**Kick-off memo: low-headroom electric wire rope hoist trolley**

Workshops with low roofs lose lifting height under a normal hoist. Builders of single-girder bridge cranes want an electric wire rope hoist on its own trolley that brings the hook closer to the girder. We plan 600 a year as a mid-priced industrial product.

**Duty**
- Payload 5,000 kg, lift 6 m, group FEM 2m (1,600 hours at full load).
- Hoisting at 4 m/min or more, with a creep speed of no more than 1.2 m/min.
- Travel over 19 m of girder at 18 m/min or more, with soft starts, also with an empty hook.
- Radio control from the floor. The load must stay put if power or the radio link fails. Lifting must stop at 110 % of the payload.

**Room and mass**
- Highest hook seat no more than 650 mm below the running surface.
- No more than 660 mm beyond the flange on either side, and 950 mm along the girder, the festoon apart.
- No more than 350 kg.

**The crane, as given**
- Box girder with a lower flange 410 mm wide and 20 mm thick. The trolley runs on top of this flange. The webs' outer faces are 280 mm apart.
- 400 V, three phases, 50 Hz, 7 kW, from a festoon. Its 32 x 32 mm C-track runs 942 mm to one side of the girder's middle, 717 mm above the running surface. The trolley tows the cable carrier.
- Dusty halls with some spray: IP55.

**Who makes it**
We are a medium-sized machine builder with cutting, machining, welding, painting and assembly. Regional suppliers offer the usual casting, forging, moulding, pressing, gear cutting, heat treatment, plating and electrical work.

The designer's answer:

**1. What the hook asks of the trolley**

Payload and a block of about 29 kg weigh 49.3 kN. Over four falls that is 12.3 kN each. At the upper stop the falls lean by 27 to 36 degrees, so the rope carries 49.3 / (cos 36 + 2 cos 31 + cos 27) = 14.4 kN. This sizes the rope and its ends. Hoist and load together weigh 52 kN, or 13 kN a wheel on average. The worst wheel carries an estimated 19 kN.

**2. Bringing the hook up beside the girder**

A drum frame under the flange loses. Flange 20, frame 436, block shell 119 and axle to hook seat 316 add up to 891 mm, against 650 allowed. So the drum hangs on one side, and the return sheave and enclosures on the other. Two tubes, 64 x 8 mm and 486 mm apart, join the halves under the flange. The block rises between them, and the seat stops 579 mm below the running surface.

The price is bending. On the control side, 24.7 kN acts about 140 mm outside the wheels: 3.5 kN m. Even if one tube of 17,600 mm³ carried it all, that would be 200 MPa, within the 355 at which S355 yields.

**3. Four falls of 8 mm rope**

Two falls would shorten the drum, but double the pull to 24.7 kN and the torque on a 350 mm drum to 4,300 N m. Four falls keep rope, gears and bearings small. The rope breaks at 68 kN, 4.7 times its worst pull.

Six metres of lift wind 24 m, or 21.8 turns at 9 mm pitch. The drum has 28, and 3.1 never leave it. Four clamps hold 4.8 kN. With the arc to the last clamp, friction of 0.1 makes this 4.8 x e^2.07 = 38 kN. The wall is 11 mm under the groove: 14,400 / (9 x 11) = 145 MPa in S355.

**4. The motor goes inside the drum**

End to end, frame (384), gearbox (103) and motor with fan (476) take 963 mm, over the 950 limit. Inside the drum, the motor's 224 mm ribs leave an air duct in the 320 mm bore. The fan blows through it. The housing hangs on the gear case by one end.

**5. Torque at the drum**

- Rope: 12.3 kN x 0.175 m = 2,150 N m, plus losses in sheaves and drum bearings. Estimated total: 2,430 N m with the hook at the bottom.
- Drive: 18.6 N m x 157.8 x 0.93 = 2,730 N m.
- At the upper stop the leaning falls ask an estimated 2,710 N m. A cam has by then selected the slow speed.

Two helical stages (13:68, 14:66) are followed by 15 teeth in a 96-tooth internal gear. The pinion stands near where the rope leaves at the top, so tooth force and rope pull partly cancel in the drum's bearings.

The spring brake gives 45 N m. The load's torque at the motor is at most 14.4 x 175 / 157.8 = 16 N m.

**6. Plain bearings round the drum**

Rolling bearings of 340 mm bore cost many times a bush. Steel-backed PTFE bushes carry the lands instead, greased. The worst land has an estimated 14.5 kN on 340 x 21 mm: 2 MPa at 0.32 m/s. Solid plastic would trap the heat; a thin lining passes it into the steel.

**7. Driving with an empty hook**

Rolling at 1 % of 52 kN takes 520 N, and accelerating 5,310 kg at 0.05 m/s² takes 270 N. The 0.37 kW gearmotor gives 1.24 x 15 x 3 x 0.9 / 0.05 = 1,000 N through one geared wheel. An inverter starts it softly.

The drum side is the heavier, so that wheel carries little when the hook is empty. A second drive would need a motor or a cross shaft. A sprung roller under the flange costs less: 1.15 kN x 124 / 60 presses the wheel down with 2.4 kN. Two ballast plates help.

**8. Wheels on frames that tilt**

Under load the side frames tilt by about a degree. The tread therefore falls away toward the wheel's flange in an 800 mm arc, and the load stays between the two 6306 bearings. Each wheel flange has 4 mm of play.

**9. Keeping rope and load under control**

- A follower in the empty groove carries the rope guide along. Its cheeks stand 2 mm over the last turns, so a slack rope can't rise out of its groove.
- Guard and block shells stand 3 mm over the sheaves' rims, less than half the rope.
- The fixed end hangs on disc springs, set to 11 kN and stopped at 15 kN. Their travel works the overload switch.
- Three cams give slow, top and bottom. A fourth, just over the top, opens the main contactor.
- Loss of the radio link opens the main contactor, and both brakes fall in.

**10. Cables**

The enclosures hang on the festoon's side. The hoist cable crosses inside one tie tube, clear of the rope. Coded plugs let each enclosure be exchanged without rewiring. A chain from the tow bar pulls the cable carrier.

**Making 600 a year**

- Side and end plates, cheeks, enclosures: laser cut and, but for the cheeks, folded, with no tooling of their own.
- Posts, beams, tubes: sawn sections.
- Wheels and sheaves: ductile iron, sand cast and turned.
- Gear case, gear lid, motor shields: A356, sand cast. The volume doesn't pay for dies. Draft is 1.5 degrees on case and lid, and bearing seats are cut in one set-up.
- The hoist drive's shafts and gear wheels: 16MnCr5, hobbed, then case-hardened. The internal gear is 42CrMo4, induction hardened.
- Drum: turned from S355 tube.
- Lids, cowl, switch cover, fan: injection moulded, with draft and even walls.
- Hook: forged, then tempered.
- Bought: motor parts, gearmotor, bearings, bushes, rope, wedge socket, switches, electrical gear, radio, fasteners.

**Assembly and service**

1. Weld and paint the side frames and hanger. Fit wheels and buffers.
2. Set the shafts and gears in the gear case. Build the motor and screw it under the case, its pinion turning into mesh. Then fit grease and gear lid.
3. Set the drum, guide and ties between bearing rings and end plates. Slide the motor in and mesh the pinion.
4. Shim the drum unit and screw it to its frame. Fit the control side.
5. Join the halves on the tubes. On site, slide them apart, close them round the flange and lock the tubes.
6. Build the hook block and reeve the rope. Set the cams, and the overload switch at the load test.

The drum's bushes are regreased through nipples. The gearmotor draws out past the ballast's notch.

**Check against the brief**

- 5,000 kg, FEM 2m: to be tested. The output shaft's bearing has an estimated 1,780 hours, and only in its reinforced make. The last gear mesh is near its limit: the strength of its tooth roots and flanks must be worked out to ISO 6336 before release.
- Lift: met, 6 m.
- Hoisting: met, 4.9 m/min against 4. Creep: met, 0.8 m/min, and 0.9 near the top, against 1.2.
- Travel: met, 19 m at 19.9 m/min against 18. Grip with an empty hook: to be tested.
- Hook seat: met, 579 mm of 650.
- Beyond the flange: met, 599 mm on the drum side and about 585 on the other, with horn and cable loops, plus 4 mm of play, of 660 allowed.
- Along the girder: met, 824 mm over the lids, of 950.
- Mass: met, 310 kg of 350.
- Girder: met, with 4 mm of play at each wheel flange and 12 mm between buffers and webs.
- Festoon: met, the chain tows the cable carrier.
- Radio control and soft starts: met, by the receiver and the travel inverter.
- Holding the load: to be tested at 125 %.
- Stop at 110 %: to be tested. Near the top the leaning fall pulls harder, and the switch trips at about 105 %.
- IP55 and 7 kW: to be tested. Both motors together give 5.9 kW at their shafts, which leaves 1.1 for losses and controls. If that is too little, the controls must bar travel during fast hoisting.
- Cost: not costed; the parts list has yet to be priced.

Still open: the motor has almost nothing left at the upper stop, and would be slightly overloaded there if bush friction reached 0.08. That friction must be measured; if it is so high, the motor needs a stronger slow winding. The worst wheel bearing has an estimated 13.4 kN against a static rating of 16, but about 16.6 in the 125 % test: its maker must allow that, or a larger bearing go in. Travel has buffers but no limit switch; the crane builders must be asked whether they need one.

design.py (build123d, millimetres) builds the pieces and their assembly, and ends with product, the parts list, where each made piece names the folder of its shop programs. Its other words: bodies: what moves as one, the first standing still; joins: how the copies of a body hold; joints: a tree, each at 0 in the pose drawn; flexible: thin and springy; stops: copies that meet at the end of a range; couples: gears, screws, belts and cables; followers: pushed along until they touch; springs: their two ends; cables: drawn only; order: each copy with the way it comes from, and how far; show: about six seconds of the product at work; stands: false if it is held, hung or bolted down; mounted: what a wall, door or bench holds; part_of: the larger machine; carries: the load of its use; yearly: how many are made in a year; spec: the ratings, loads, sizes and flows of such a product; drives: what moves each axis; tools: tool points with their payload; tolerances: datums, sizes and fits that matter, by piece. Part 1 of 6:

FILE: design.py
"""Low-headroom electric wire rope hoist on its trolley: 5 t, four falls, 6 m of lift.

x runs across the girder from the drum to the enclosures, y along it toward the gearbox, z up.
Heights on the trolley count from the underside of the drum frame.
"""

from math import acos, atan, atan2, cos, degrees, hypot, pi, radians, sin, sqrt, tan

from build123d import *


# ---- Fasteners: pitch, clearance hole, and heads as (across, high)
PITCH = {3: 0.5, 4: 0.7, 5: 0.8, 6: 1, 8: 1.25, 10: 1.5, 12: 1.75, 16: 2, 20: 2.5, 36: 4}
CLEAR = {3: 3.2, 4: 4.5, 5: 5.5, 6: 6.6, 8: 9, 10: 11, 12: 13.5, 16: 17.5}
CLOSE_CLEAR = {8: 8.4, 16: 17}  # ISO 273, fine
CAP_HEAD = {3: (5.5, 3), 4: (7, 4), 5: (8.5, 5), 6: (10, 6), 8: (13, 8), 10: (16, 10), 12: (18, 12)}
HEX_HEAD = {6: (10, 4), 8: (13, 5.3), 10: (16, 6.4), 12: (18, 7.5), 16: (24, 10)}
NUT = {5: (8, 4.7), 6: (10, 5.2), 8: (13, 6.8), 10: (16, 8.4), 12: (18, 10.8), 20: (30, 18)}
LOCK_NUT_H = {8: 9.2, 10: 11.4, 12: 14.4, 20: 24}  # with the nylon insert
WASHER, WIDE_WASHER = {5: (10, 5.3, 1), 12: (24, 13, 2.5)}, {5: (15, 5.3, 1), 8: (24, 8.4, 2)}
LOCK_WASHER = {6: (10, 6.4, 0.7), 12: (18, 13, 1), 16: (24, 17, 1.2)}  # ribbed and dished, no wider than the head; drawn flat, as tightened
KEY_SOCKET = {3: 2.5, 4: 3, 5: 4, 6: 5, 8: 6, 10: 8, 12: 10}
BEARINGS = {"6204": (20, 47, 14), "6205": (25, 52, 15), "6306": (30, 72, 19), "6207": (35, 72, 17), "NJ206": (30, 62, 16), "NJ208": (40, 80, 18),
            "NJ204": (20, 47, 14), "6201": (12, 32, 10), "LR5201": (12, 35, 15.9)}
CIRCLIP = {16: (15.2, 1, 2.2), 18: (17, 1.2, 2.4), 22: (21, 1.2, 2.8)}  # DIN 471: groove, thickness, width
END_PLAY = 1.5  # a pin stops so far short of what its end bolt clamps
LEAD_IN, TIGHT, SNUG, EASY = 0.5, 0.02, 0.012, 0.04  # chamfer; interference of a pressed seat and of a bearing's seat (k5, M7); play of a pushed one
FLOATING = 0.02  # play of an outer ring that slides in its seat (G7)
ROLLER_FLANGE = (1.5, 0.6)  # on a roller bearing's inner ring: high and wide

# ---- Duty
PAYLOAD, FALLS, LIFT, TRAVEL = 5000, 4, 6000, 19000
ROPE = 8
HOOK_TOP, HOOK_NOW = -50, -2200  # height of the block's axle at the upper stop, and as it hangs

# ---- The crane's girder and festoon track: only the foot of a short length is drawn
FLANGE_W, FLANGE_T, RUN_Z = 410, 20, 213
GIRDER_L, WEB_X, WEB_T, WEB_TOP = 2200, 140, 6, 420
TRACK_X, TRACK_Z, TRACK_W, CARRIER_Y, CHAIN_EYE = 942, 930, 32, -600, (40, 880)

# ---- Side frames, tubes and wheels
SIDE_X, SIDE_T, SIDE_R, SIDE_END = 223, 8, 10, 320
FOOT_Z, TOP_Z = 20, 335
ARCH_Y, ARCH_Z = 132, 235
LUG_X, LUG_Z, BUFFER_TAB_X, BUFFER_TAB_Z = 165, 178, 152, 228
BUFFER_X, BUFFER_Z, BUFFER_D, BUFFER_L = 180, 282, 56, 34
POST_W, POST_L, POST_R, POST_Y = 60, 100, 10, 243
POST_WALL = 8  # the tube bears on the strip of wall between the rods' holes
POST_IN = SIDE_X + SIDE_T
POST_X, POST_OUT = POST_IN + POST_W / 2, POST_IN + POST_W
POST_BOLT_Z, POST_SPARE_Z, ACCESS_D = (171, 232, 313), 133, 22
TUBE_D, TUBE_WALL, TUBE_Z, TUBE_FROM, TUBE_TO, TUBE_HOLE = 64, 8, 80, -332, 410, 64.4
BAR_W, BAR_H, BAR_L, ROD_Z, ROD_OFF, ROD_FROM, ROD_L = 25, 20, 96, 36, 30, -336, 756
WHEEL_D, WHEEL_W, WHEEL_RIM_D, WHEEL_RIM_W, WHEEL_X = 100, 56, 122, 12, 165
WHEEL_Z = RUN_Z + WHEEL_D / 2
# Under load the side frames tilt by about a degree. The tread falls away toward the flange in an arc, and then bears between the bearings.
CROWN_R, CROWN_Z, CROWN_ANGLE = 800, 32, 1.3
WHEEL_RECESS, WHEEL_SPACER, AXLE_HEAD, AXLE_FLATS, AXLE_THREAD = 12, 5, (40, 5), 36, 20
AXLE_WASHER = (50, 21, 6)  # DIN 6340: thick and hard, as it bridges the post's hole, which is as wide as the nut
AXLE_X = WHEEL_X + WHEEL_RECESS
AXLE_SPACER, POST_SLEEVE = SIDE_X - AXLE_X - WHEEL_SPACER - 2 * BEARINGS["6306"][2], (42, 5.5, POST_W - 2 * POST_WALL - 0.2)
AXLE_SHANK = POST_OUT - 2 - AXLE_X
AXLE_THREAD_FROM, AXLE_END = AXLE_SHANK + 2, AXLE_SHANK + AXLE_WASHER[2] + 29

# ---- Travel drive
TRAVEL_M, TRAVEL_Z, TRAVEL_PINION_W, TRAVEL_HUB = 2.5, (16, 48), 14, (30, 16)
DRIVE_Y = -POST_Y + TRAVEL_M * sum(TRAVEL_Z) / 2
DRIVE_SPIGOT, DRIVE_SHAFT, DRIVE_SCREW_Z, DRIVE_L = 40, 16, 38, 262

# ---- Thrust rocker. The empty hoist's weight lies on the drum side; a sprung roller under the flange keeps the driven wheel down with 2.4 kN.
ROCKER, ROCKER_PIN, ROCKER_COLLAR, ROCKER_SPIGOT = (25, 154, 28), 16, (30, 5), 13
ROCKER_Y, ROLLER_ARM, SPRING_ARM, ROCKER_PLAY = -165, 60, 124, 5
ROCKER_X, ROCKER_Z = SIDE_X - ROCKER_COLLAR[1] - ROCKER[0] / 2, RUN_Z - FLANGE_T - BEARINGS["LR5201"][1] / 2
ROCKER_SPRING = dict(wire=5, outer=25, active_coils=8, free_length=75.5, fitted_length=64)
SPRING_SEAT, SPRING_SEAT_Z, SPRING_BOLT_L = (32, 25, 15), 57, 120
SPRING_FOOT_Z, ROCKER_FLOOR = ROCKER_Z - ROCKER[2] / 2 - ROCKER_SPRING["fitted_length"], SPRING_SEAT_Z + SPRING_BOLT_L + ROCKER_PLAY - ROCKER_Z
ROCKER_SWING = degrees(ROCKER_PLAY / (SPRING_ARM + 5.4))

# ---- Control side: cross beam, arms, return sheave, ballast
BEAM_W, BEAM_WALL, BEAM_R = 60, 5, 10
ARM_Y, ARM_T, ARM_END, ARM_TIP, ARM_TOP = 104, 8, 660, 727, 455
TOW_H, TOW_T, TOW_FROM = 50, 6, -215
TOW_Z = ARM_TOP - TOW_H / 2
CHAIN_Y, CHAIN_Z, TOW_LEG, HORN_Y, RECEIVER_Y, FITTING_SCREWS = -200, 255, 30, -72, 50, 22
PIVOT_X, PIVOT_Z, PIVOT_D, PIVOT_GROOVE, HANGER_L = 330, 290, 30, 24, 185
KEEPER, KEEPER_SCREW_X = (64, 26, 5), 20
KEEPER_Z = PIVOT_Z - (PIVOT_GROOVE + KEEPER[1]) / 2 - 0.3
HANGER_TUBE_L, HANGER_BORE, BUSH_D, BUSH_L, BUSH_RIM = 202, 32, 34, 24, 2
CHEEK_T, CHEEK_R, CHEEK_W = 6, 122, 196
SHEAVE_D, SHEAVE_OUT, SHEAVE_RIM, SHEAVE_WEB, SHEAVE_HUB = 210, 228, 24, 9, 92
SHEAVE_GROOVE, SHEAVE_FLANK, SHEAVE_SPACER = 4.3, 22.5, 5
SHEAVE_PIN, SHEAVE_SEAT, SHEAVE_BEARING_W = BEARINGS["6207"]
SHEAVE_W = 2 * SHEAVE_BEARING_W + SHEAVE_SPACER
SHEAVE_STACK = SHEAVE_W + 2 * SHEAVE_SPACER
GUARD_R, GUARD_T, GUARD_ARC = SHEAVE_OUT / 2 + 3, 3, 170
END_WASHER = (56, 6)
BALLAST, BALLAST_NOTCH, BALLAST_PLATES, BOX_SPACER = (160, 274, 20), (45, 172), 2, (25, 7)

# ---- Enclosures
BOX_X, BOX_Z, BOX_W, BOX_H, BOX_DEEP, BOX_T, BOX_R = 555, 308, 340, 274, 125, 2, 2
FAN_BOX_Y, GEAR_BOX_Y = -218, ARM_Y + ARM_T
RIM_W, RIM_H, LID_SCREW = 384, 302, (183, 122)
BOX_BOLTS, SEALING_WASHER = [(x, y) for x in (-35, 85) for y in (-112, 112)], (18, 10.2, 1.5)
PLUG_X, PLUG_Y, PLUG_D = 138, (-70, 0, 70), 32
PLUG_INSERT, PLUG_THREAD, PLUG_RING, PLUG_END = 29, 37, 44, 58
PLUG_CODES = {"link": 180, "travel": 70, "receiver": 125, "hoist": 235, "supply": 290}  # the angle of each connector's second key
EARTH_STUD = (100, 0)
RAIL_Y, RAIL_FROM, RAIL_L, RAIL_STUD_X, RAIL_H = 56, -160, 272, (-150, 102), 7.5  # EN 60715 rail, 35 x 7.5
LID_W, LID_H, LID_DEEP, LID_T, LID_R, LID_EDGE, LID_DRAFT = 344, 288, 120, 3, 30, 14, 5.5
FOAM_T, FOAM_GAP, CLINCH_SHANK = 3, 2, 6.4
DISTANCE_WASHER = (9, 5.3, FOAM_GAP)  # the screws of lids and switch cover tighten on these, and not on the foam
BOARD, BOARD_T, BOARD_HOLES = (90, 64), 1.6, [(x, y) for x in (-40, 40) for y in (-27, 27)]
CARRIER_H = 22

# ---- Drum unit. Its own frame has z along the drum, x toward the girder and y down.
DRUM_X, DRUM_Z = -545, 218
PLATE_Y, PLATE_T, PLATE_R, PLATE_LIP = 192, 6, 8, 43
PLATE_IN = PLATE_Y - PLATE_T
PLATE_FRONT, PLATE_BACK, LIP_END, PLATE_EYE = -POST_IN - DRUM_X, -257, -148, 300  # the front edge bears on the side plate, and takes the drum's moment off the screws
SHIM = (POST_W - 2 * POST_R, 170, POST_Y - POST_L / 2 - PLATE_Y)  # chosen at assembly to fill the gap to the post
BULGE_R, CORNER_R, BULGE_FLAT = 620, 70, 4
LIFT_HOLE, LEAD_HOLE, GROMMET = (-193, 152), (232, 70), 14
COVER_T, COVER_W, COVER_EDGE, COVER_SCREW_X = 1.5, 380, -79, -105
PANEL_T, PANEL_EDGE, PANEL_SCREW_X, LIP_SCREW_Y = 3, 142, (-60, 112), 160
PITCH_D = 350
DRUM_OUT, DRUM_IN, DRUM_L, LAND_FROM = 348, 320, 365, 160
GROOVE_R, GROOVE_PITCH, GROOVE_FROM, GROOVE_TURNS = 4.25, 9, -126.5, 28
GROOVE_TO, RELIEF_D = GROOVE_FROM + GROOVE_TURNS * GROOVE_PITCH, 341.4
CLAMP_HEEL = (-9, -5, 2)  # from, to, and the relief in front of it
CLAMP_TOE = (6.5, 5.6, 0.4)  # where it begins, the height of its lips, and how far its groove pinches the rope
CLAMP, CLAMP_Z, CLAMP_ROPE_Z, CLAMP_ANGLES, ROPE_TAIL = (30, 27, 14), -150, -138, (-160, -130, -100, -70), -185
RING_T, RING_OUT, RING_LOBE, BOLT_R = 25, 400, 16, 203
RING_DOWEL, RING_DOWEL_R, RING_DOWEL_ANGLES = (10, 20), 186, (-80, 100)  # they set the last mesh's centre distance
DOWEL_HOLE = 10.02  # in the end plates, a slip fit for each pair's first dowel
DOWEL_SLOT = (0.05, 1)  # a pair's second dowel stands in a slot: its side play and travel
GREASE_ANGLE, GREASE_PIN, GREASE_PIN_R, NIPPLE_THREAD = 30, (6, 3.5, 14), 171, 8
RING_FROM = PLATE_IN - RING_T
STRIP_BORE, STRIP_T, THRUST_T, DRUM_PLAY = 340, 2.5, 3, 0.4  # the drum's lands run in wrapped bushes, ISO 3547
LAND_D, RING_BORE, LAND_RA = STRIP_BORE - DRUM_PLAY, STRIP_BORE + 2 * STRIP_T, 0.4
THRUST_RING = (338.5, 9)  # across and wide; the bush's bore leaves it room to grow by 45 K
GEAR_ANGLE, FOOT_ANGLE = -41, 18
TIE_ANGLES = (GEAR_ANGLE - FOOT_ANGLE, 60, GEAR_ANGLE + 180 - FOOT_ANGLE, -161)
TAPPED_ANGLES = (GEAR_ANGLE + FOOT_ANGLE, GEAR_ANGLE + 180 + FOOT_ANGLE, -123)
TIE_D, TIE_THREAD, TIE_SPIGOT, TIE_SHOULDER = 22, 24, 20, RING_FROM - 1.5
GUIDE_IN, GUIDE_HOOP, GUIDE_OUT, GUIDE_T, GUIDE_GAP, GUIDE_BUSH, GUIDE_BUSH_L = 181, 190, 211, 6, 14, 32, 72
GUIDE_BOLT_R, GUIDE_BOLT_ANGLES, GUIDE_SLEEVE, FOLLOWER_W = 196, (-46, 48, 160), (14, 2.5), 7
FOLLOWER_SLEEVE, ROLLER_BORE, PRESSURE_ROLLER = (GUIDE_SLEEVE[0], 8.2, FOLLOWER_W + 0.4), GUIDE_SLEEVE[0] + 0.25, (33, GUIDE_GAP - 0.6)
COWL_FOOT, COWL_TOP, COWL_H, COWL_T, COWL_RIM, COWL_RIM_T, COWL_SCREW_R = 338, 232, 105, 3, 382, 4, 182
COWL_SCREW_ANGLES, COWL_HOLE = (-90, 0, 90, 180), 7  # the holes leave room for the moulding's shrinkage, under wide washers

# ---- Gearing. The gearbox's frame is the drum unit's, turned by GEAR_ANGLE.
HELIX, BACKLASH = 15, 0.06  # backlash as a share of the module
FIRST_M, FIRST_Z, SECOND_M, SECOND_Z, GEAR_SHIFT = 1.25, (13, 68), 2, (14, 66), 0.35
LAST_M, LAST_Z, LAST_SHIFT = 3, (15, 96), 0.5
FIRST_A, SECOND_A = (m * sum(z) / 2 / cos(radians(HELIX)) for m, z in ((FIRST_M, FIRST_Z), (SECOND_M, SECOND_Z)))
LAST_A = LAST_M * (LAST_Z[1] - LAST_Z[0]) / 2
LAY_X = (FIRST_A**2 - SECOND_A**2 + LAST_A**2) / (2 * LAST_A)
LAY, OUTPUT, CAM_SWITCH = (LAY_X, -sqrt(FIRST_A**2 - LAY_X**2)), (LAST_A, 0), (-LAST_A, 0)
RING_GEAR_D, RING_GEAR_Z, RING_PIN_Z, RING_PIN_ANGLES = 324, (137, 182), 147, (45, 135, 225, 315)
LAST_PINION_Z, SWITCH_PINION_Z = (135, 183), (162, 180)
MOTOR_PINION_Z, FIRST_WHEEL_Z, LAY_PINION_Z, SECOND_WHEEL_Z = (218, 242), (220, 240), (240, 271.5), (243, 271)
LOW_SEAT, HIGH_SEAT, BEARING_RIB = 217, 273, 8  # the faces between which the gears stand; what a shoulder takes off a seat
END_FLOAT = 0.4  # of the lay shaft and the output shaft
PINION_NECK, TIP_BEARING_Z, TIP_FLOAT, TIP_BOSS = 14.4, 250, 1, 23.5  # a third bearing, in the lid, carries the motor's pinion on its far side
TIP_SEAT = BEARINGS["6201"][0] + 0.011  # m5
LAY_SEAT, OUTPUT_SEAT, OUTPUT_SEAL, MOTOR_SEAL = 22, 38, (40, 55, 6), (22, 35, 7)
LAY_KEY, OUTPUT_KEY, BRAKE_KEY, DRIVE_KEY = (6, 6, 18), (10, 8, 45), (6, 6, 36), (5, 5, 28)  # DIN 6885
CASE_W, CASE_BACK, CASE_TAIL, TAIL_R, CASE_NOSE = 176, -35, -252, 62, [(178, 88, 20), (226, 60, 20), (240, 15, 30)]
CASE_FLOOR, CASE_TOP, CASE_WALL, CASE_DRAFT, CASE_SEAL_T = 202, 250, 9, 1.5, 0.4
GEAR_LID_FROM, GEAR_LID_TOP, GEAR_LID_T = CASE_TOP + CASE_SEAL_T, 295, 7
CASE_SCREWS = [(x, y) for x in (-23, 80) for y in (-76, 76)]
SEAT_POSITION = 0.03  # the zone that each bearing seat of case and lid lies in
CASE_DOWELS, CASE_PLUGS = [(228, 0), (-26, 28)], [(109, -56), (109, 56)]  # the lid's plugs are the breather and the level
DRAIN, DRAIN_FACE = (-2, 85.5, 228), 20  # in the wall that lies lowest as the case is mounted
EARTH_SCREW, MOTOR_WASHER, TAIL_WASHER = (-212, 42), (13, 8.7, 1), (19, 12.7, 1.5)
FOOT_DOWELS = [(228, 0), (-228, 20)]  # the dowels take the pinion's force into the end plate
LID_SCREW_Z, FOOT_SCREW_Z, MOTOR_SPIGOT = 276, 265, 44
CAP_FROM, CAP_Z, CAP_T, CAP_DRAFT = -40, CASE_FLOOR + FOAM_GAP, 3, 2
CAP_SCREWS = [(x, y) for x in (-62, -150) for y in (-80, 80)]
CAP_GLANDS = ((-106, 254, 25), (-88, 221, 12))  # along the case, height, thread
SWITCH_SCREWS = [(CAM_SWITCH[0] + x, 0) for x in (-42, 42)]
LEAD_HOLES, STRIP_SCREWS = ((-98, -62, 14), (-118, -50, 9)), [(-190, y) for y in (-33, 33)]

# ---- Hoist motor and brake
STATOR_D, STATOR_BORE, STACK_Z, HOUSING_Z, HOUSING_BORE = 165, 95, (-37, 113), (-100, 118), 162
STATOR_RELIEF = (STATOR_D + 0.2, 31)  # across and long: the far end of the seat, beyond the boring bar's reach, is recessed from behind
HOUSING_D, FIN_D, FINS, HOUSING_SCREW_R = 178, 224, 36, 97
HOUSING_SCREW_ANGLES = (45, 135, 225, 315)
SHIELD_D, SHIELD_T, NECK_D, SHIELD_SPIGOT = 212, 12, 176, 4
MOTOR_SCREW_R, MOTOR_SCREW_ANGLES, MOTOR_LEAD = 64, (-145, -95, 95, 145), (-148, 146, 14)
STATOR_PIN, STATOR_PIN_ANGLES, CABLE_TIE_Z = (6, 28), (45, 225), (-70, 70)  # the pins hold the stator when the warm housing lets it go
FRONT_BEARING_Z, REAR_BEARING_Z, BRAKE_Z = 163, -120, -125
WAVE_SPRING, WAVE_ROOM = (51, 44, 0.4), 1  # it presses the rear bearing, and so the rotor, toward the front one's shoulder
ROTOR_SEAT, BRAKE_SEAT, FAN_SEAT, FAN_FLAT = 34, 22, 18, 7.5
BRAKE_D, BRAKE_BORE, BRAKE_PLATE_T, DISC, ARMATURE_T, AIR_GAP, MAGNET_L = 164, 52, 3, (126, 10), 7.6, 0.4, 40
DISC_Z = BRAKE_Z - BRAKE_PLATE_T
ARMATURE_Z = DISC_Z - DISC[1]
MAGNET_Z = ARMATURE_Z - ARMATURE_T - AIR_GAP
BRAKE_SCREW_R, BRAKE_SCREW_ANGLES, BRAKE_SLEEVE = 73, (0, 120, 240), 12
COIL, SPRING_R, SPRING_ANGLES, SPRING_POCKET = (72, 112, 28), 68, (30, 90, 150, 210, 270, 330), (12, 22)
BRAKE_SPRING = dict(wire=2, outer=11, active_coils=7, free_length=29.5, fitted_length=SPRING_POCKET[1] + AIR_GAP)  # six give 1.35 kN: 45 N m
COIL_LEAD = (180, -20, 7)  # angle, depth, size
HUB_AF, HUB_Z = 34, (-162, REAR_BEARING_Z)
DUST_BAND, BRAKE_SEAL = (169, MAGNET_Z - 7, BRAKE_Z + 9), (BRAKE_SEAT, BRAKE_BORE, 7)
FAN_RIBS, FAN_RIB = 3, (19, 3.4)  # round the hub: their reach and their root
FAN_COLLAR = (42, 26)  # across and high
FAN_D, FAN_Z, FAN_T, FAN_BLADES, BLADE_FROM, BLADE_H, SHAFT_END = 200, (-232, -198), 3, 9, 20, 52, -238

# ---- Rope anchor with its overload limiter. At the top of the lift its fall pulls with 14 kN, 28 degrees off the upright.
ANCHOR_X, ANCHOR_Y, ANCHOR_BEAM, ANCHOR_Z, ANCHOR_SCREW_Z = -268, -68, (45, 80), 290, 355
ANCHOR_TOP = ANCHOR_Z + ANCHOR_BEAM[1]
ROD_D, ROD_THREAD, EYE_D, EYE_T, EYE_Z, SOCKET_PIN, ROD_TOP = 24, 20, 36, 16, 250, 16, 442
ROD_BUSH, ROD_BUSH_PROUD, SPRING_BASE = (27, 15), 3, (68, 6)  # the upper bush centres the base
# Eight disc springs, 39.2 high when free: the nut sets them to 11 kN, the cap stops at 15 kN.
# At the load test the striker is set and locked so that the switch trips at 110 percent, about 1.5 down.
STACK, CAP_PLATE, OVERLOAD_STROKE = (63, 31, 33), (96, 6), 2.5
STACK_FOOT = ANCHOR_TOP + SPRING_BASE[1]
STACK_TOP = STACK_FOOT + STACK[2]
PLUNGER_Y, PLUNGER_L, PLUNGER_TOP, LIMITER_SCREW_Y = 42, 17, ANCHOR_TOP + 33, (57, 71)
CAP_DOWEL, CAP_DOWEL_Y, CAP_DOWEL_SUNK = (6, 60), -40, 12  # it keeps the striker over the plunger
LEAD_CLIP, LEAD_CLIP_REACH = (-ANCHOR_BEAM[0] / 2, 150, 16), 12  # on the beam's side: it keeps the overload switch's lead from rope and guide
SOCKET_W, SOCKET_L, TAIL_Y, CLIP_DROP = 34, 135, -16, 205
OFFCUT_Y = TAIL_Y - ROPE  # a short piece of rope fills the clip beside the tail

# ---- Hook block
STRAP_Y, STRAP_T, STRAP_W, STRAP_END = 54, 10, 100, -160
SHELL_T, SHELL_HOLE, SHELL_SLOT = 2, 35.5, 7
SHELL_D = 2 * (GUARD_R + SHELL_T)  # as close over the rim as the return sheave's guard
SHELL_WINDOW = (22, 120)  # middle and length of a rope slot: the fall leaves upright or leaning out
SHELL_Y = STRAP_Y + STRAP_T
SHELL_DEEP = SHELL_T + SHEAVE_STACK / 2
BLOCK_SHEAVE_Y = SHELL_Y + SHELL_DEEP
CROSSHEAD_H, CROSSHEAD_BOLT, THRUST, THRUST_SUNK = 42, (32, -141), (40, 68, 19), 6  # thrust bearing 51208
THRUST_Z = STRAP_END + CROSSHEAD_H - THRUST_SUNK
HOOK_NUT, HOOK_SHANK, HOOK_THREAD, HOOK_WAIST, HOOK_NECK, HOOK_PIN, HOOK_PIN_L = (78, 44), THRUST[0], 36, 30, 122, 6, 55
HOOK_COLLAR, FORGED_SHANK = 52, HOOK_SHANK + 5
NUT_SKIRT, NUT_CROWN, NUT_SLOT, NUT_RELIEF, HOOK_RELIEF = (THRUST[1] + 4, 12), (54, 11), (HOOK_PIN + 0.5, 10), (HOOK_SHANK + 1, 4), (2, 10)
HOOK_Z = STRAP_END - 2 - HOOK_NECK  # the middle of the hook's seat
HOOK_NUT_Z = THRUST_Z + THRUST[2] - HOOK_Z
HOOK_END, HOOK_PIN_Z = HOOK_NUT_Z + HOOK_NUT[1] + 3, HOOK_NUT_Z + HOOK_NUT[1] - NUT_SLOT[1] / 2
# DIN 15401 size 2.5, class T, from neck to tip: a point inside, a point outside, thickness, and how far the oval has become the trapezoid.
HOOK_ROWS = [((21, 126), (-21, 126), 42, 0), ((20, 101), (-25, 108), 42, 0), ((6, 70), (-45, 89), 45, 0.1), ((-13.5, 38), (-73, 64), 50, 0.6),
             ((-27, 16), (-92, 37), 53, 1), ((-31.5, 0), (-98.5, 0), 53, 1), ((-22.3, -22.3), (-68, -68), 50, 1), ((0, -31.5), (0, -89.5), 45, 0.8),
             ((22.3, -22.3), (58, -58), 39, 0.5), ((31.5, 0), (73, -7), 32, 0.2), ((38, 25), (70, 20), 25, 0), ((46, 40), (67, 38), 16, 0), ((54, 48), (62, 47), 6, 0)]
# Half a section from inside to outside: the share of its depth, and of its thickness as an oval and as a rounded trapezoid
HOOK_SECTION = [(0, 0, 0), (0.04, 0.37, 0.6), (0.1, 0.6, 0.89), (0.24, 0.87, 1), (0.6, 0.96, 0.86), (0.93, 0.45, 0.55), (1, 0, 0)]
HOOK_SEAT, HOOK_LOW = -31.5, -89.7
LATCH_AT, LATCH_LUG, LATCH_PIN, LATCH_W, LATCH_T, LATCH_L = (34, 95), (8, 12), 5, 25, 1.5, 66
LATCH_SHUT, LATCH_OPEN = 4.49, 44.8


def lean(x, z):
    """The slope of a fall that runs from a point beside the girder to the block's sheave."""
    return degrees(atan((x - SHEAVE_D / 2) / (z - HOOK_NOW)))


# ---- What follows from these
FLOOR = -(HOOK_NOW + HOOK_Z + HOOK_LOW)
LIFT_PER_DEGREE = pi * PITCH_D / 360 / FALLS
LIFT_RANGE = (HOOK_NOW - HOOK_TOP, HOOK_NOW - HOOK_TOP + LIFT)
DRUM_RANGE = tuple(v / LIFT_PER_DEGREE for v in LIFT_RANGE)
DRUM_FALL = degrees(atan((-SHEAVE_D / 2 - DRUM_X - PITCH_D / 2) / (DRUM_Z - HOOK_NOW)))
HANGER_TILT, SOCKET_TILT = lean(PIVOT_X, PIVOT_Z), lean(-ANCHOR_X, EYE_Z)
WOUND = 17 + (-DRUM_FALL - GEAR_ANGLE) / 360  # turns of rope in the groove
ROPE_Y = GROOVE_FROM + WOUND * GROOVE_PITCH
FOLLOWER_Z = GUIDE_GAP / 2 + GUIDE_T + FOLLOWER_SLEEVE[2] / 2
GUIDE_Y = ROPE_Y + GROOVE_PITCH * (2 + (GUIDE_BOLT_ANGLES[0] + DRUM_FALL) / 360) - FOLLOWER_Z  # the follower runs two grooves ahead of the rope
RATIO = FIRST_Z[1] / FIRST_Z[0] * SECOND_Z[1] / SECOND_Z[0] * LAST_Z[1] / LAST_Z[0]
LOW, HIGH = (Align.CENTER, Align.CENTER, Align.MIN), (Align.CENTER, Align.CENTER, Align.MAX)
CUT = Mode.SUBTRACT


# ---- Sketches and features that many pieces share
def polar(r, *angles):
    return [(r * cos(radians(a)), r * sin(radians(a))) for a in angles]


RING_TIES, RING_TAPS, RING_DOWELS = polar(BOLT_R, *TIE_ANGLES), polar(BOLT_R, *TAPPED_ANGLES), polar(RING_DOWEL_R, *RING_DOWEL_ANGLES)
NOSE_FEET, TAIL_FEET = polar(BOLT_R, -FOOT_ANGLE, FOOT_ANGLE), polar(BOLT_R, 180 - FOOT_ANGLE, 180 + FOOT_ANGLE)
MOTOR_SCREWS, HOUSING_SCREWS = polar(MOTOR_SCREW_R, *MOTOR_SCREW_ANGLES), polar(HOUSING_SCREW_R, *HOUSING_SCREW_ANGLES)
BRAKE_SCREWS, BRAKE_SPRINGS = polar(BRAKE_SCREW_R, *BRAKE_SCREW_ANGLES), polar(SPRING_R, *SPRING_ANGLES)
COWL_SCREWS, GUIDE_BOLTS = polar(COWL_SCREW_R, *COWL_SCREW_ANGLES), polar(GUIDE_BOLT_R, *GUIDE_BOLT_ANGLES)
LID_SCREWS = [(x * LID_SCREW[0], y * LID_SCREW[1]) for x in (-1, 1) for y in (-1, 1)]
RAIL_STUDS = [(x, y) for y in (-RAIL_Y, RAIL_Y) for x in RAIL_STUD_X]


def outline(corners, chamfer=0):
    """A polygon. A corner (x, y, r) is rounded; with a chamfer, its square outer corners are broken."""
    if sum(a[0] * b[1] - b[0] * a[1] for a, b in zip(corners, [*corners[1:], corners[0]])) < 0:
        corners = corners[::-1]
    points, stops = [Vector(*c[:2]) for c in corners], []
    for k, (corner, p) in enumerate(zip(corners, points)):
        back, ahead = points[k - 1] - p, points[(k + 1) % len(points)] - p
        a, b = back.normalized(), ahead.normalized()
        half = radians(a.get_angle(b)) / 2
        if len(corner) > 2:
            r = corner[2]
            stops.append((p + a * (r / tan(half)), p + (a + b).normalized() * (r / sin(half) - r), p + b * (r / tan(half))) if r else (p,))
        elif chamfer and p.X > 0 and abs(a.dot(b)) < 1e-6 and b.cross(a).Z > 0 and min(back.length, ahead.length) > 2.5 * chamfer:
            stops.append((p + a * chamfer, p + b * chamfer))
        else:
            stops.append((p,))
    edges = []
    for stop, after in zip(stops, stops[1:] + stops[:1]):
        if len(stop) > 1:
            edges.append(Edge.make_three_point_arc(*stop) if len(stop) == 3 else Edge.make_line(*stop))
        if (stop[-1] - after[0]).length > 1e-6:
            edges.append(Edge.make_line(stop[-1], after[0]))
    return Face(Wire(edges))


def half_section(corners, chamfer=LEAD_IN):
    """The section of a round piece, from (radius, height) corners, ready to revolve about z."""
    return Plane.XZ * outline(corners, chamfer)


def stepped(start, *steps):
    """Corners of a stepped shaft or bore: from a height, each step is (diameter, height at which it ends)."""
    heights = [start] + [z for _, z in steps]
    return [(d / 2, z) for (d, _), pair in zip(steps, zip(heights, heights[1:])) for z in pair]


def clip_groove(d, seat, face, side):
    """Steps of a shaft up to the far wall of a circlip's groove, which lies to one side of a face."""
    groove, t, _ = CIRCLIP[d]
    return zip((seat, groove), sorted((face, face + side * (t + 0.1))))


def shaft(start, *steps):
    return half_section([(0, start), *stepped(start, *steps), (0, steps[-1][1])])


def sleeve(start, outside, inside, chamfer=LEAD_IN):
    return half_section(stepped(start, *outside) + stepped(start, *inside)[::-1], chamfer)


def trail(start, heading, steps, t=0, side=0):
    """Edges along one face of a strip t thick. A step is a length, or (degrees to the left, inner radius)."""
    p, way, edges = Vector(*start), Vector(*polar(1, heading)[0]), []
    p += way.rotate(Axis.Z, 90) * side
    for step in steps:
        if isinstance(step, tuple):
            angle, r = step
            centre = p + way.rotate(Axis.Z, 90) * (r + t - side if angle > 0 else -r - side)
            mid, end = (centre + (p - centre).rotate(Axis.Z, angle * f) for f in (0.5, 1))
            edges.append(Edge.make_three_point_arc(p, mid, end))
            p, way = end, way.rotate(Axis.Z, angle)
        else:
            edges.append(Edge.make_line(p, p := p + way * step))
    return edges


def band(start, heading, steps, t):
    """The section of a folded sheet; its thickness lies to the left of the path."""
    right, left = trail(start, heading, steps, t), trail(start, heading, steps, t, t)
    return Face(Wire([*right, Edge.make_line(right[-1] @ 1, left[-1] @ 1), *left[::-1], Edge.make_line(left[0] @ 0, right[0] @ 0)]))


def drill(points, d, depth, into=(0, 0, -1)):
    with Locations(*[Plane(p, z_dir=into) for p in points]):
        Cylinder(d / 2, depth, align=LOW, mode=CUT)


def seat(at, d, mouth, floor):
    """A bore along z with a lead-in at its mouth."""
    s = 1 if mouth > floor else -1
    section = half_section([(0, floor), (d / 2, floor), (d / 2, mouth - s * LEAD_IN), (d / 2 + LEAD_IN, mouth), (0, mouth)], 0)
    revolve(Pos(*at) * section, Axis((*at, 0), (0, 0, 1)), mode=CUT)


def tap(points, d, depth, into=(0, 0, -1)):
    """Blind tapped holes, drilled three pitches deeper."""
    drill(points, d, depth, into)
    drill(points, d - PITCH[d], depth + 3 * PITCH[d], into)


def level(points, z):
    return [(*p[:2], z) for p in points]


def circles(points, d, mode=CUT):
    with Locations(*points):
        Circle(d / 2, mode=mode)


def key_seat(d, key, z):
    """A pocket for a parallel key, toward +x in a shaft of diameter d."""
    with BuildSketch(Plane((d / 2 - key[1] * 0.6, 0, z), x_dir=(0, 0, 1), z_dir=(1, 0, 0))) as slot:
        SlotOverall(key[2], key[0])
    extrude(slot.sketch, key[1], mode=CUT)


def keyway_reach(d, key):
    return d / 2 + key[1] * 0.4 + 0.2


def keyway(d, key):
    Box(keyway_reach(d, key), key[0], 1000, align=(Align.MIN, Align.CENTER, Align.CENTER), mode=CUT)


def tip_d(m, z, shift=0, helix=0):
    return m * z / cos(radians(helix)) + 2 * m * (1 + shift)


def flank(m, z, shift, helix, thinner, low, high):
    """(radius, angle from the tooth's middle) along a 20 degree involute flank."""
    r = m * z / 2 / cos(radians(helix))
    alpha = atan(tan(radians(20)) / cos(radians(helix)))
    base, half = r * cos(alpha), (pi / 2 + 2 * shift * tan(radians(20))) / z - thinner / 2 / r + tan(alpha) - alpha
    rolls = [acos(min(base / q, 1)) for q in (low + (high - low) * k / 5 for k in range(6))]
    return [(low + (high - low) * k / 5, degrees(half - tan(a) + a)) for k, a in enumerate(rolls)]


def toothed(z, rows):
    """A gear's outline from the rows of one flank; the first tooth points along +x."""
    edges = []
    for k in range(z):
        up, down = ([Vector(*polar(r, 360 * k / z + s * a)[0]) for r, a in rows[::-s]] for s in (-1, 1))
        edges += [Edge.make_spline(up), Edge.make_three_point_arc(up[-1], polar(rows[-1][0], 360 * k / z)[0], down[0]), Edge.make_spline(down),
                  Edge.make_three_point_arc(down[-1], *polar(rows[0][0], 360 * (k + 0.5) / z, 360 * (k + 1) / z - rows[0][1]))]
    return Face(Wire(edges))


def teeth(m, z, span, shift=0, helix=0, mesh_z=None):
    """Spur or helical teeth between two heights; at mesh_z the first tooth points along +x."""
    top = tip_d(m, z, shift, helix) / 2
    section = toothed(z, flank(m, z, shift, helix, BACKLASH * m, top - 2.25 * m, top))
    if not helix:
        return Solid.extrude(Pos(0, 0, span[0]) * section, (0, 0, span[1] - span[0]))
    twist = 360 / helix_lead(m, z, helix)
    start = Pos(0, 0, span[0]) * Rot(0, 0, twist * (span[0] - mesh_z)) * section
    return Solid.extrude_linear_with_rotation(start, (0, 0, span[0]), (0, 0, span[1] - span[0]), twist * (span[1] - span[0]))


def helix_lead(m, z, helix):
    return pi * m * z / sin(radians(helix))


def meshed(at, z, mate_at, mate_z, mate_angle):
    """The angle at which a gear's gap takes its mate's tooth."""
    line = degrees(atan2(at[1] - mate_at[1], at[0] - mate_at[0]))
    return line + 180 + 180 / z - (mate_angle - line) * mate_z / z


# ---- Trolley
def make_side_plate():
    """Both ends are folded toward the girder: a drop lug under its flange, a buffer tab above."""
    flat, reach = SIDE_END - SIDE_T - SIDE_R, SIDE_X - BUFFER_TAB_X
    with BuildPart() as plate:
        with BuildSketch(Plane.XY.offset(FOOT_Z)):
            add(band((-reach, -SIDE_END), 0, [reach - SIDE_R, (90, SIDE_R), 2 * flat, (90, SIDE_R), reach - SIDE_R], SIDE_T))
        extrude(amount=TOP_Z - FOOT_Z)
        with BuildSketch(Plane.YZ):
            add(outline([(-ARCH_Y, 0), (ARCH_Y, 0), (ARCH_Y, ARCH_Z, 30), (-ARCH_Y, ARCH_Z, 30)]))
            for s in (-1, 1):
                add(outline([(s * (flat - 8), LUG_Z, 6), (s * 2 * flat, LUG_Z), (s * 2 * flat, BUFFER_TAB_Z), (s * (flat - 8), BUFFER_TAB_Z, 6)]))
                circles([(s * POST_Y, TUBE_Z)], TUBE_HOLE + 0.6, Mode.ADD)
                circles([(s * POST_Y, WHEEL_Z)], BEARINGS["6306"][0] + 1, Mode.ADD)
                circles([(s * POST_Y + k * ROD_OFF, ROD_Z) for k in (-1, 1)], CLEAR[12], Mode.ADD)
            circles([(DRIVE_Y, WHEEL_Z)], DRIVE_SPIGOT, Mode.ADD)
            circles([(DRIVE_Y, WHEEL_Z + k * DRIVE_SCREW_Z) for k in (-1, 1)], CLEAR[8], Mode.ADD)
            circles([(ROCKER_Y, ROCKER_Z)], ROCKER_SPIGOT + 0.3, Mode.ADD)
        extrude(amount=reach, both=True, mode=CUT)
        with BuildSketch(Plane.XZ):
            add(outline([(-reach, FOOT_Z), (LUG_X - SIDE_X, FOOT_Z), (LUG_X - SIDE_X, LUG_Z - 18), (-24, LUG_Z), (-reach, LUG_Z)]))
            add(outline([(-reach, TOP_Z - 16), (16 - reach, TOP_Z), (-reach, TOP_Z)]))
            add(outline([(-reach, BUFFER_TAB_Z), (30 - reach, BUFFER_TAB_Z), (-reach, BUFFER_TAB_Z + 36)]))
            circles([(BUFFER_X - SIDE_X, BUFFER_Z)], CLEAR[10], Mode.ADD)
        extrude(amount=SIDE_END, both=True, mode=CUT)
    return plate.part


def make_post():
    """Hollow section 100 x 60 x 8. The wide holes in its outer wall let a key reach the frame's screws."""
    with BuildPart() as post:
        with BuildSketch(Plane.XY.offset(FOOT_Z)):
            RectangleRounded(POST_W, POST_L, POST_R)
            RectangleRounded(POST_W - 2 * POST_WALL, POST_L - 2 * POST_WALL, POST_R - POST_WALL, mode=CUT)
        extrude(amount=TOP_Z - FOOT_Z)
        with BuildSketch(Plane.YZ):
            circles([(0, TUBE_Z)], TUBE_HOLE, Mode.ADD)
            circles([(0, WHEEL_Z)], BEARINGS["6306"][0], Mode.ADD)
            circles([(k * ROD_OFF, ROD_Z) for k in (-1, 1)], CLEAR[12], Mode.ADD)
        extrude(amount=POST_W, both=True, mode=CUT)
        drill([(0, POST_L / 2, z) for z in POST_BOLT_Z], CLEAR[12], POST_L, (0, -1, 0))
        drill([(0, POST_L / 2, z) for z in POST_BOLT_Z], ACCESS_D, POST_WALL, (0, -1, 0))
        drill([(0, POST_L / 2, POST_SPARE_Z)], CLEAR[12], POST_WALL, (0, -1, 0))
    return post.part

def make_cross_beam():
    with BuildPart() as beam:
        with BuildSketch():
            RectangleRounded(BEAM_W, BEAM_W, BEAM_R)
            RectangleRounded(BEAM_W - 2 * BEAM_WALL, BEAM_W - 2 * BEAM_WALL, BEAM_R - BEAM_WALL, mode=CUT)
        extrude(amount=POST_Y + POST_L / 2 - POST_R, both=True)
    return beam.part


def make_arm():
    """Carries the return sheave's pivot, an enclosure and the tow bar."""
    low, under = BOX_Z - BOX_H / 2, ARM_TOP - TOW_H
    with BuildPart() as arm:
        with BuildSketch():
            add(outline([(POST_IN, ARCH_Z + 5), (375, ARCH_Z + 5, 20), (420, low, 20), (ARM_END, low, 12), (ARM_END, under, 10), (ARM_TIP, under), (ARM_TIP, ARM_TOP),
                         (345, ARM_TOP, 20), (POST_OUT, TOP_Z + BEAM_W), (POST_OUT, TOP_Z), (POST_IN, TOP_Z)]))
            add(outline([(440, 235, 15), (605, 235, 15), (605, 385, 15), (440, 385, 15)]), mode=CUT)
            circles([(PIVOT_X, PIVOT_Z)], PIVOT_D + 0.3)
            circles([(BOX_X + x, BOX_Z + y) for x, y in BOX_BOLTS], CLEAR[10])
            circles([(PIVOT_X + k * KEEPER_SCREW_X, KEEPER_Z) for k in (-1, 1)], 6)
        extrude(amount=ARM_T)
    return arm.part


def make_tow_bar():
    with BuildPart() as bar:
        with BuildSketch():
            half, foot = TOW_H / 2, CHAIN_Z - TOW_Z - 13
            add(outline([(GEAR_BOX_Y, -half, 2), (GEAR_BOX_Y, half, 2), (TOW_FROM, half, 10), (TOW_FROM, foot, 10), (TOW_FROM + TOW_LEG, foot, 10), (TOW_FROM + TOW_LEG, -half, 20)]))
            circles([(CHAIN_Y, CHAIN_Z - TOW_Z)], 6)
            circles([(y + k * FITTING_SCREWS, 0) for y in (HORN_Y, RECEIVER_Y) for k in (-1, 1)], CLEAR[6])
        extrude(amount=TOW_T)
    return bar.part


def make_tube(d, wall, length):
    with BuildPart() as tube:
        with BuildSketch():
            Circle(d / 2)
            Circle(d / 2 - wall, mode=CUT)
        extrude(amount=length)
    return tube.part


def make_tie_tube():
    return make_tube(TUBE_D, TUBE_WALL, TUBE_TO - TUBE_FROM)


def make_clamp_bar():
    """Takes the tie rod and a bolt; its set screw locks the tube."""
    with BuildPart() as bar:
        Box(BAR_W, BAR_L, BAR_H)
        drill([(BAR_W / 2, k * ROD_OFF, 0) for k in (-1, 1)], 13, BAR_W, (-1, 0, 0))
        drill([(0, 0, BAR_H / 2)], 10, BAR_H)
    return bar.part


def wheel_bore():
    _, d, w = BEARINGS["6306"]
    rib = WHEEL_RECESS + w
    return [(d + 1.5, WHEEL_RECESS), (d - TIGHT, rib), (d - 7, rib + WHEEL_SPACER), (d - TIGHT, WHEEL_W)]


TREAD_W = WHEEL_W - WHEEL_RIM_W
TREAD = [(WHEEL_D / 2, 0), (WHEEL_D / 2, CROWN_Z, CROWN_R), (WHEEL_D / 2 - (TREAD_W - CROWN_Z) * tan(radians(CROWN_ANGLE)), TREAD_W)]


def make_wheel():
    with BuildPart() as wheel:
        revolve(half_section([*TREAD, *stepped(TREAD_W, (WHEEL_RIM_D, WHEEL_W)), *stepped(0, *wheel_bore())[::-1]], 1), Axis.Z)
    return wheel.part


def make_drive_wheel():
    """Its flange is the gear that the travel pinion turns."""
    with BuildPart() as wheel:
        revolve(half_section([*TREAD, (TREAD[-1][0], WHEEL_W, 0), *stepped(0, *wheel_bore())[::-1]], 1), Axis.Z)
        add(teeth(TRAVEL_M, TRAVEL_Z[1], (TREAD_W, WHEEL_W)))
        revolve(half_section([(0, 0), *stepped(0, *wheel_bore())[:-1], (wheel_bore()[-1][0] / 2, WHEEL_W - 1), (wheel_bore()[-1][0] / 2 + 1, WHEEL_W), (0, WHEEL_W)], 0), Axis.Z, mode=CUT)
    return wheel.part


def axle_section():
    d = BEARINGS["6306"][0]
    return shaft(-AXLE_HEAD[1], (AXLE_HEAD[0], 0), (d, SIDE_X - AXLE_X - 1), (d - EASY, AXLE_SHANK), (AXLE_THREAD, AXLE_END))


def make_axle():
    """A spanner holds it by the flats of its head."""
    with BuildPart() as axle:
        revolve(axle_section(), Axis.Z)
        with Locations(*[(0, k * (AXLE_FLATS + AXLE_HEAD[0]) / 2, 0) for k in (-1, 1)]):
            Box(AXLE_HEAD[0], AXLE_HEAD[0], AXLE_HEAD[1], align=HIGH, mode=CUT)
    return axle.part


def make_post_sleeve():
    """Stands between the post's walls, so that the axle's nut doesn't draw them in."""
    return make_tube(*POST_SLEEVE)


def make_ring(outer, inner, length, chamfer=LEAD_IN):
    with BuildPart() as ring:
        revolve(sleeve(0, [(outer, length)], [(inner, length)], chamfer), Axis.Z)
    return ring.part


def make_wheel_spacer():
    return make_ring(39, BEARINGS["6306"][0] + 0.2, WHEEL_SPACER)


def make_axle_spacer():
    return make_ring(39, BEARINGS["6306"][0] + 0.2, AXLE_SPACER)


def make_travel_pinion():
    with BuildPart() as pinion:
        add(teeth(TRAVEL_M, TRAVEL_Z[0], (0, TRAVEL_PINION_W)))
        revolve(shaft(-TRAVEL_HUB[1], (TRAVEL_HUB[0], TRAVEL_PINION_W / 2)), Axis.Z)
        seat((0, 0), DRIVE_SHAFT, TRAVEL_PINION_W, -TRAVEL_HUB[1])
        keyway(DRIVE_SHAFT, DRIVE_KEY)
    return pinion.part


# ---- Thrust rocker
def make_rocker():
    """The spring's bolt stands in the hole under its tail, and is its stop."""
    wide, length, high = ROCKER
    with BuildPart() as rocker:
        with Locations((0, -SPRING_ARM / 2, 0)):
            Box(*ROCKER)
        drill([(wide / 2, 0, 0)], ROCKER_PIN, wide, (-1, 0, 0))
        drill([(wide / 2, -ROLLER_ARM, 0)], 12, wide, (-1, 0, 0))
        drill([(0, -SPRING_ARM, -high / 2)], 15, high / 2 + ROCKER_FLOOR, (0, 0, 1))
    return rocker.part


ROCKER_CLIP_Z = ROCKER_COLLAR[1] + ROCKER[0] + 0.2


def make_rocker_pin():
    d = ROCKER_PIN - 2 * EASY
    with BuildPart() as pin:
        revolve(shaft(-SIDE_T, (ROCKER_SPIGOT, 0), ROCKER_COLLAR, *clip_groove(ROCKER_PIN, d, ROCKER_CLIP_Z, 1), (d, ROCKER_CLIP_Z + 5)), Axis.Z)
    return pin.part


SPRING_SEAT_X = SIDE_X - ROCKER_X - SPRING_SEAT[0] / 2


def make_spring_seat():
    with BuildPart() as block:
        with Locations((SPRING_SEAT_X, 0, 0)):
            Box(*SPRING_SEAT, align=LOW)
        drill([(0, 0, SPRING_SEAT[2])], 12, SPRING_SEAT[2])
    return block.part


def make_rocker_spring():
    return make_tube(ROCKER_SPRING["outer"], ROCKER_SPRING["wire"], ROCKER_SPRING["fitted_length"])


# ---- Sheaves and the return sheave's hanger
def sheave_side(stock=0):
    """One face of a sheave from the hub out; the web stays as cast."""
    hub, rim, web = SHEAVE_W / 2 + stock, SHEAVE_RIM / 2, SHEAVE_WEB / 2
    return [(SHEAVE_HUB / 2 - stock * 0.1, hub, 0), (SHEAVE_HUB / 2 + 1.5, web, 4), (SHEAVE_D / 2 - 15, web, 4), (SHEAVE_D / 2 - 8, rim, 3)]


def make_sheave():
    out, centre = SHEAVE_OUT / 2, (SHEAVE_D - ROPE) / 2 + SHEAVE_GROOVE
    vee = centre - SHEAVE_GROOVE / sin(radians(SHEAVE_FLANK))
    mouth = (out - vee) * tan(radians(SHEAVE_FLANK))
    side = [((SHEAVE_SEAT - 8) / 2, SHEAVE_SPACER / 2), ((SHEAVE_SEAT - TIGHT) / 2, SHEAVE_SPACER / 2), ((SHEAVE_SEAT - TIGHT) / 2, SHEAVE_W / 2),
            *sheave_side(), (out, SHEAVE_RIM / 2, 0), (out, mouth, 0)]
    with BuildPart() as sheave:
        revolve(half_section([*side, (vee, 0, SHEAVE_GROOVE), *[(r, -z, *rest) for r, z, *rest in side[::-1]]]), Axis.Z)
    return sheave.part


def make_sheave_spacer():
    return make_ring(45, SHEAVE_PIN + 0.2, SHEAVE_SPACER)


def make_end_washer():
    return make_ring(END_WASHER[0], 13, END_WASHER[1], 0)


def make_hanger_tube(seat_d=BUSH_D):
    """The bushes' seats are bored to size once the cheeks are welded on."""
    bore = [(seat_d, BUSH_L + 1), (HANGER_BORE, HANGER_TUBE_L - BUSH_L - 1), (seat_d, HANGER_TUBE_L)]
    with BuildPart() as tube:
        revolve(half_section([(SHEAVE_STACK / 2, 0, 0), (SHEAVE_STACK / 2, HANGER_TUBE_L, 0), *stepped(0, *bore)[::-1]]), Axis.Z)
    return tube.part


def make_hanger_cheek():
    with BuildPart() as cheek:
        with BuildSketch():
            Circle(CHEEK_R)
            add(outline([(-CHEEK_W / 2, 0), (CHEEK_W / 2, 0), (CHEEK_W / 2, HANGER_L + 14, 6), (-CHEEK_W / 2, HANGER_L + 14, 6)]))
            circles([(0, 0)], SHEAVE_PIN + 0.3)
        extrude(amount=CHEEK_T)
    return cheek.part


def make_sheave_guard():
    """A hood between the cheeks, close over the rim: a slack rope can't leave the groove."""
    with BuildPart() as guard:
        with BuildSketch(Plane.XZ):
            with Locations((GUARD_R + GUARD_T / 2, SHEAVE_STACK / 2)):
                Rectangle(GUARD_T, SHEAVE_STACK)
        revolve(axis=Axis.Z, revolution_arc=GUARD_ARC)
    return guard.part


def make_pivot_pin():
    end = ARM_Y + ARM_T
    with BuildPart() as pin:
        revolve(shaft(-end, (PIVOT_D - 2 * EASY, end - 0.2), (PIVOT_GROOVE, end + KEEPER[2] + 0.3), (PIVOT_D - 2 * EASY, end + 12)), Axis.Z)
    return pin.part


def make_keeper():
    with BuildPart() as keeper:
        with BuildSketch():
            RectangleRounded(*KEEPER[:2], 4)
            circles([(k * KEEPER_SCREW_X, 0) for k in (-1, 1)], CLEAR[6])
        extrude(amount=KEEPER[2])
    return keeper.part


SHEAVE_PIN_L = SHEAVE_STACK + 2 * CHEEK_T - END_PLAY


def make_sheave_pin():
    with BuildPart() as pin:
        revolve(shaft(-END_WASHER[1], (END_WASHER[0], 0), (SHEAVE_PIN, SHEAVE_PIN_L)), Axis.Z)
        tap([(0, 0, SHEAVE_PIN_L)], 12, TIE_THREAD)
    return pin.part


# ---- Enclosures
def make_ballast():
    """Its notch lets the travel gearmotor be drawn off the side plate."""
    middle = (BOX_BOLTS[0][0] + BOX_BOLTS[-1][0]) / 2
    with BuildPart() as plate:
        with BuildSketch():
            with Locations((middle, 0)):
                RectangleRounded(*BALLAST[:2], 12)
            with Locations((middle - BALLAST[0] / 2, 0)):
                RectangleRounded(2 * BALLAST_NOTCH[0], BALLAST_NOTCH[1], 12, mode=CUT)
            circles(BOX_BOLTS, 12)
        extrude(amount=BALLAST[2])
    return plate.part


BOX_SPACER_L = -GEAR_BOX_Y - FAN_BOX_Y - BALLAST_PLATES * BALLAST[2]


def make_box_spacer():
    return make_tube(*BOX_SPACER, BOX_SPACER_L)


def make_enclosure():
    """A folded pan. Its corners are welded shut along with the rim; they are drawn as folded"""
    bend, top = BOX_R + BOX_T, BOX_DEEP - BOX_T
    with BuildPart() as pan:
        Box(BOX_W - 2 * bend, BOX_H - 2 * bend, BOX_T, align=LOW)
        for angle, half, length in ((0, BOX_W / 2, BOX_H), (90, BOX_H / 2, BOX_W)):
            for turn in (angle, angle + 180):
                across = Plane(Rot(0, 0, turn) * Plane.XZ.location)
                with BuildSketch(across):
                    add(band((half - bend, 0), 0, [(90, BOX_R), top - bend], BOX_T))
                extrude(amount=length / 2 - bend, both=True)
                with BuildSketch(across):
                    with Locations((half, top)):
                        Rectangle(BOX_T, top - bend - 2, align=(Align.MAX, Align.MAX))
                extrude(amount=length / 2 - BOX_T - 0.2, both=True)
        drill(level(BOX_BOLTS, BOX_T), CLEAR[10], BOX_T)
        drill([(PLUG_X, y, BOX_T) for y in PLUG_Y], PLUG_D + 0.5, BOX_T)
        drill(level([*RAIL_STUDS, EARTH_STUD], BOX_T), 5, BOX_T)
    return pan.part


def lid_body(wall=0):
    with BuildPart() as body:
        with BuildSketch():
            RectangleRounded(LID_W - 2 * wall, LID_H - 2 * wall, LID_R - wall)
        extrude(amount=LID_DEEP - wall, taper=LID_DRAFT)
        fillet(body.faces().sort_by(Axis.Z)[-1].edges(), LID_EDGE - wall)
    return body.part


def rim_outline():
    """The lid's rim: narrow all round, with an ear at each screw."""
    x, y, ear = LID_W / 2 + 6, RIM_H / 2, LID_SCREW[1] - 22
    quarter = [(x, ear - 16, 10), (RIM_W / 2, ear, 8), (RIM_W / 2, y, 12)]
    half = [(a, -b, r) for a, b, r in quarter[::-1]] + quarter
    return outline(half + [(-a, -b, r) for a, b, r in half])


def make_lid():
    with BuildPart() as lid:
        with BuildSketch():
            add(rim_outline())
            circles(LID_SCREWS, CLEAR[5])
        extrude(amount=LID_T)
        add(lid_body())
        add(lid_body(LID_T), mode=CUT)
    return lid.part


def rim_frame(hole, t):
    with BuildPart() as frame:
        with BuildSketch():
            add(rim_outline())
            RectangleRounded(BOX_W - 8, BOX_H - 8, LID_R - 6, mode=CUT)
            circles(LID_SCREWS, hole)
        extrude(amount=t)
    return frame.part


def make_enclosure_rim():
    """An unbroken seat for the lid's seal."""
    return rim_frame(CLINCH_SHANK, BOX_T)


def make_lid_seal():  # closed-cell foam
    return rim_frame(DISTANCE_WASHER[0] + 0.4, FOAM_T)


def make_monitor_board():
    with BuildPart() as board:
        with BuildSketch():
            Rectangle(*BOARD)
            circles(BOARD_HOLES, CLEAR[3])
        extrude(amount=BOARD_T)
    return board.part


# ---- Drum frame
def bulge(edge, t=0):
    """The way round the frame's outer side from x = edge below to x = edge on top: start, heading, steps."""
    half = 15.0
    for _ in range(8):
        half = 90 - degrees(acos((DRUM_Z - CORNER_R - BULGE_FLAT * cos(radians(half))) / (BULGE_R - CORNER_R)))
    flat = edge - PLATE_BACK - BULGE_R * (1 - cos(radians(half))) - BULGE_FLAT * sin(radians(half)) - CORNER_R * cos(radians(half))
    corner = [flat, (90 - half, CORNER_R), BULGE_FLAT]
    return (edge, DRUM_Z + t), 180, [*corner, (2 * half, BULGE_R), *corner[::-1]]


LIP_SCREWS = [(COVER_SCREW_X, -DRUM_Z), (COVER_SCREW_X, DRUM_Z), *[(x, DRUM_Z) for x in PANEL_SCREW_X]]
POST_BOLTS = [(-POST_X - DRUM_X, DRUM_Z - z) for z in POST_BOLT_Z]
ANCHOR_SCREW = (-POST_X - DRUM_X, DRUM_Z - ANCHOR_SCREW_Z)
PLATE_DOWELS = [tuple(Vector(*p).rotate(Axis.Z, GEAR_ANGLE))[:2] for p in FOOT_DOWELS]


def dowel_slot(hole, at, d):
    """For a pair's second dowel: it points at the first one's hole."""
    with BuildSketch(mode=Mode.PRIVATE) as slot:
        with Locations(at):
            SlotCenterToCenter(DOWEL_SLOT[1], d + DOWEL_SLOT[0], rotation=degrees(atan2(at[1] - hole[1], at[0] - hole[0])))
    return slot.sketch
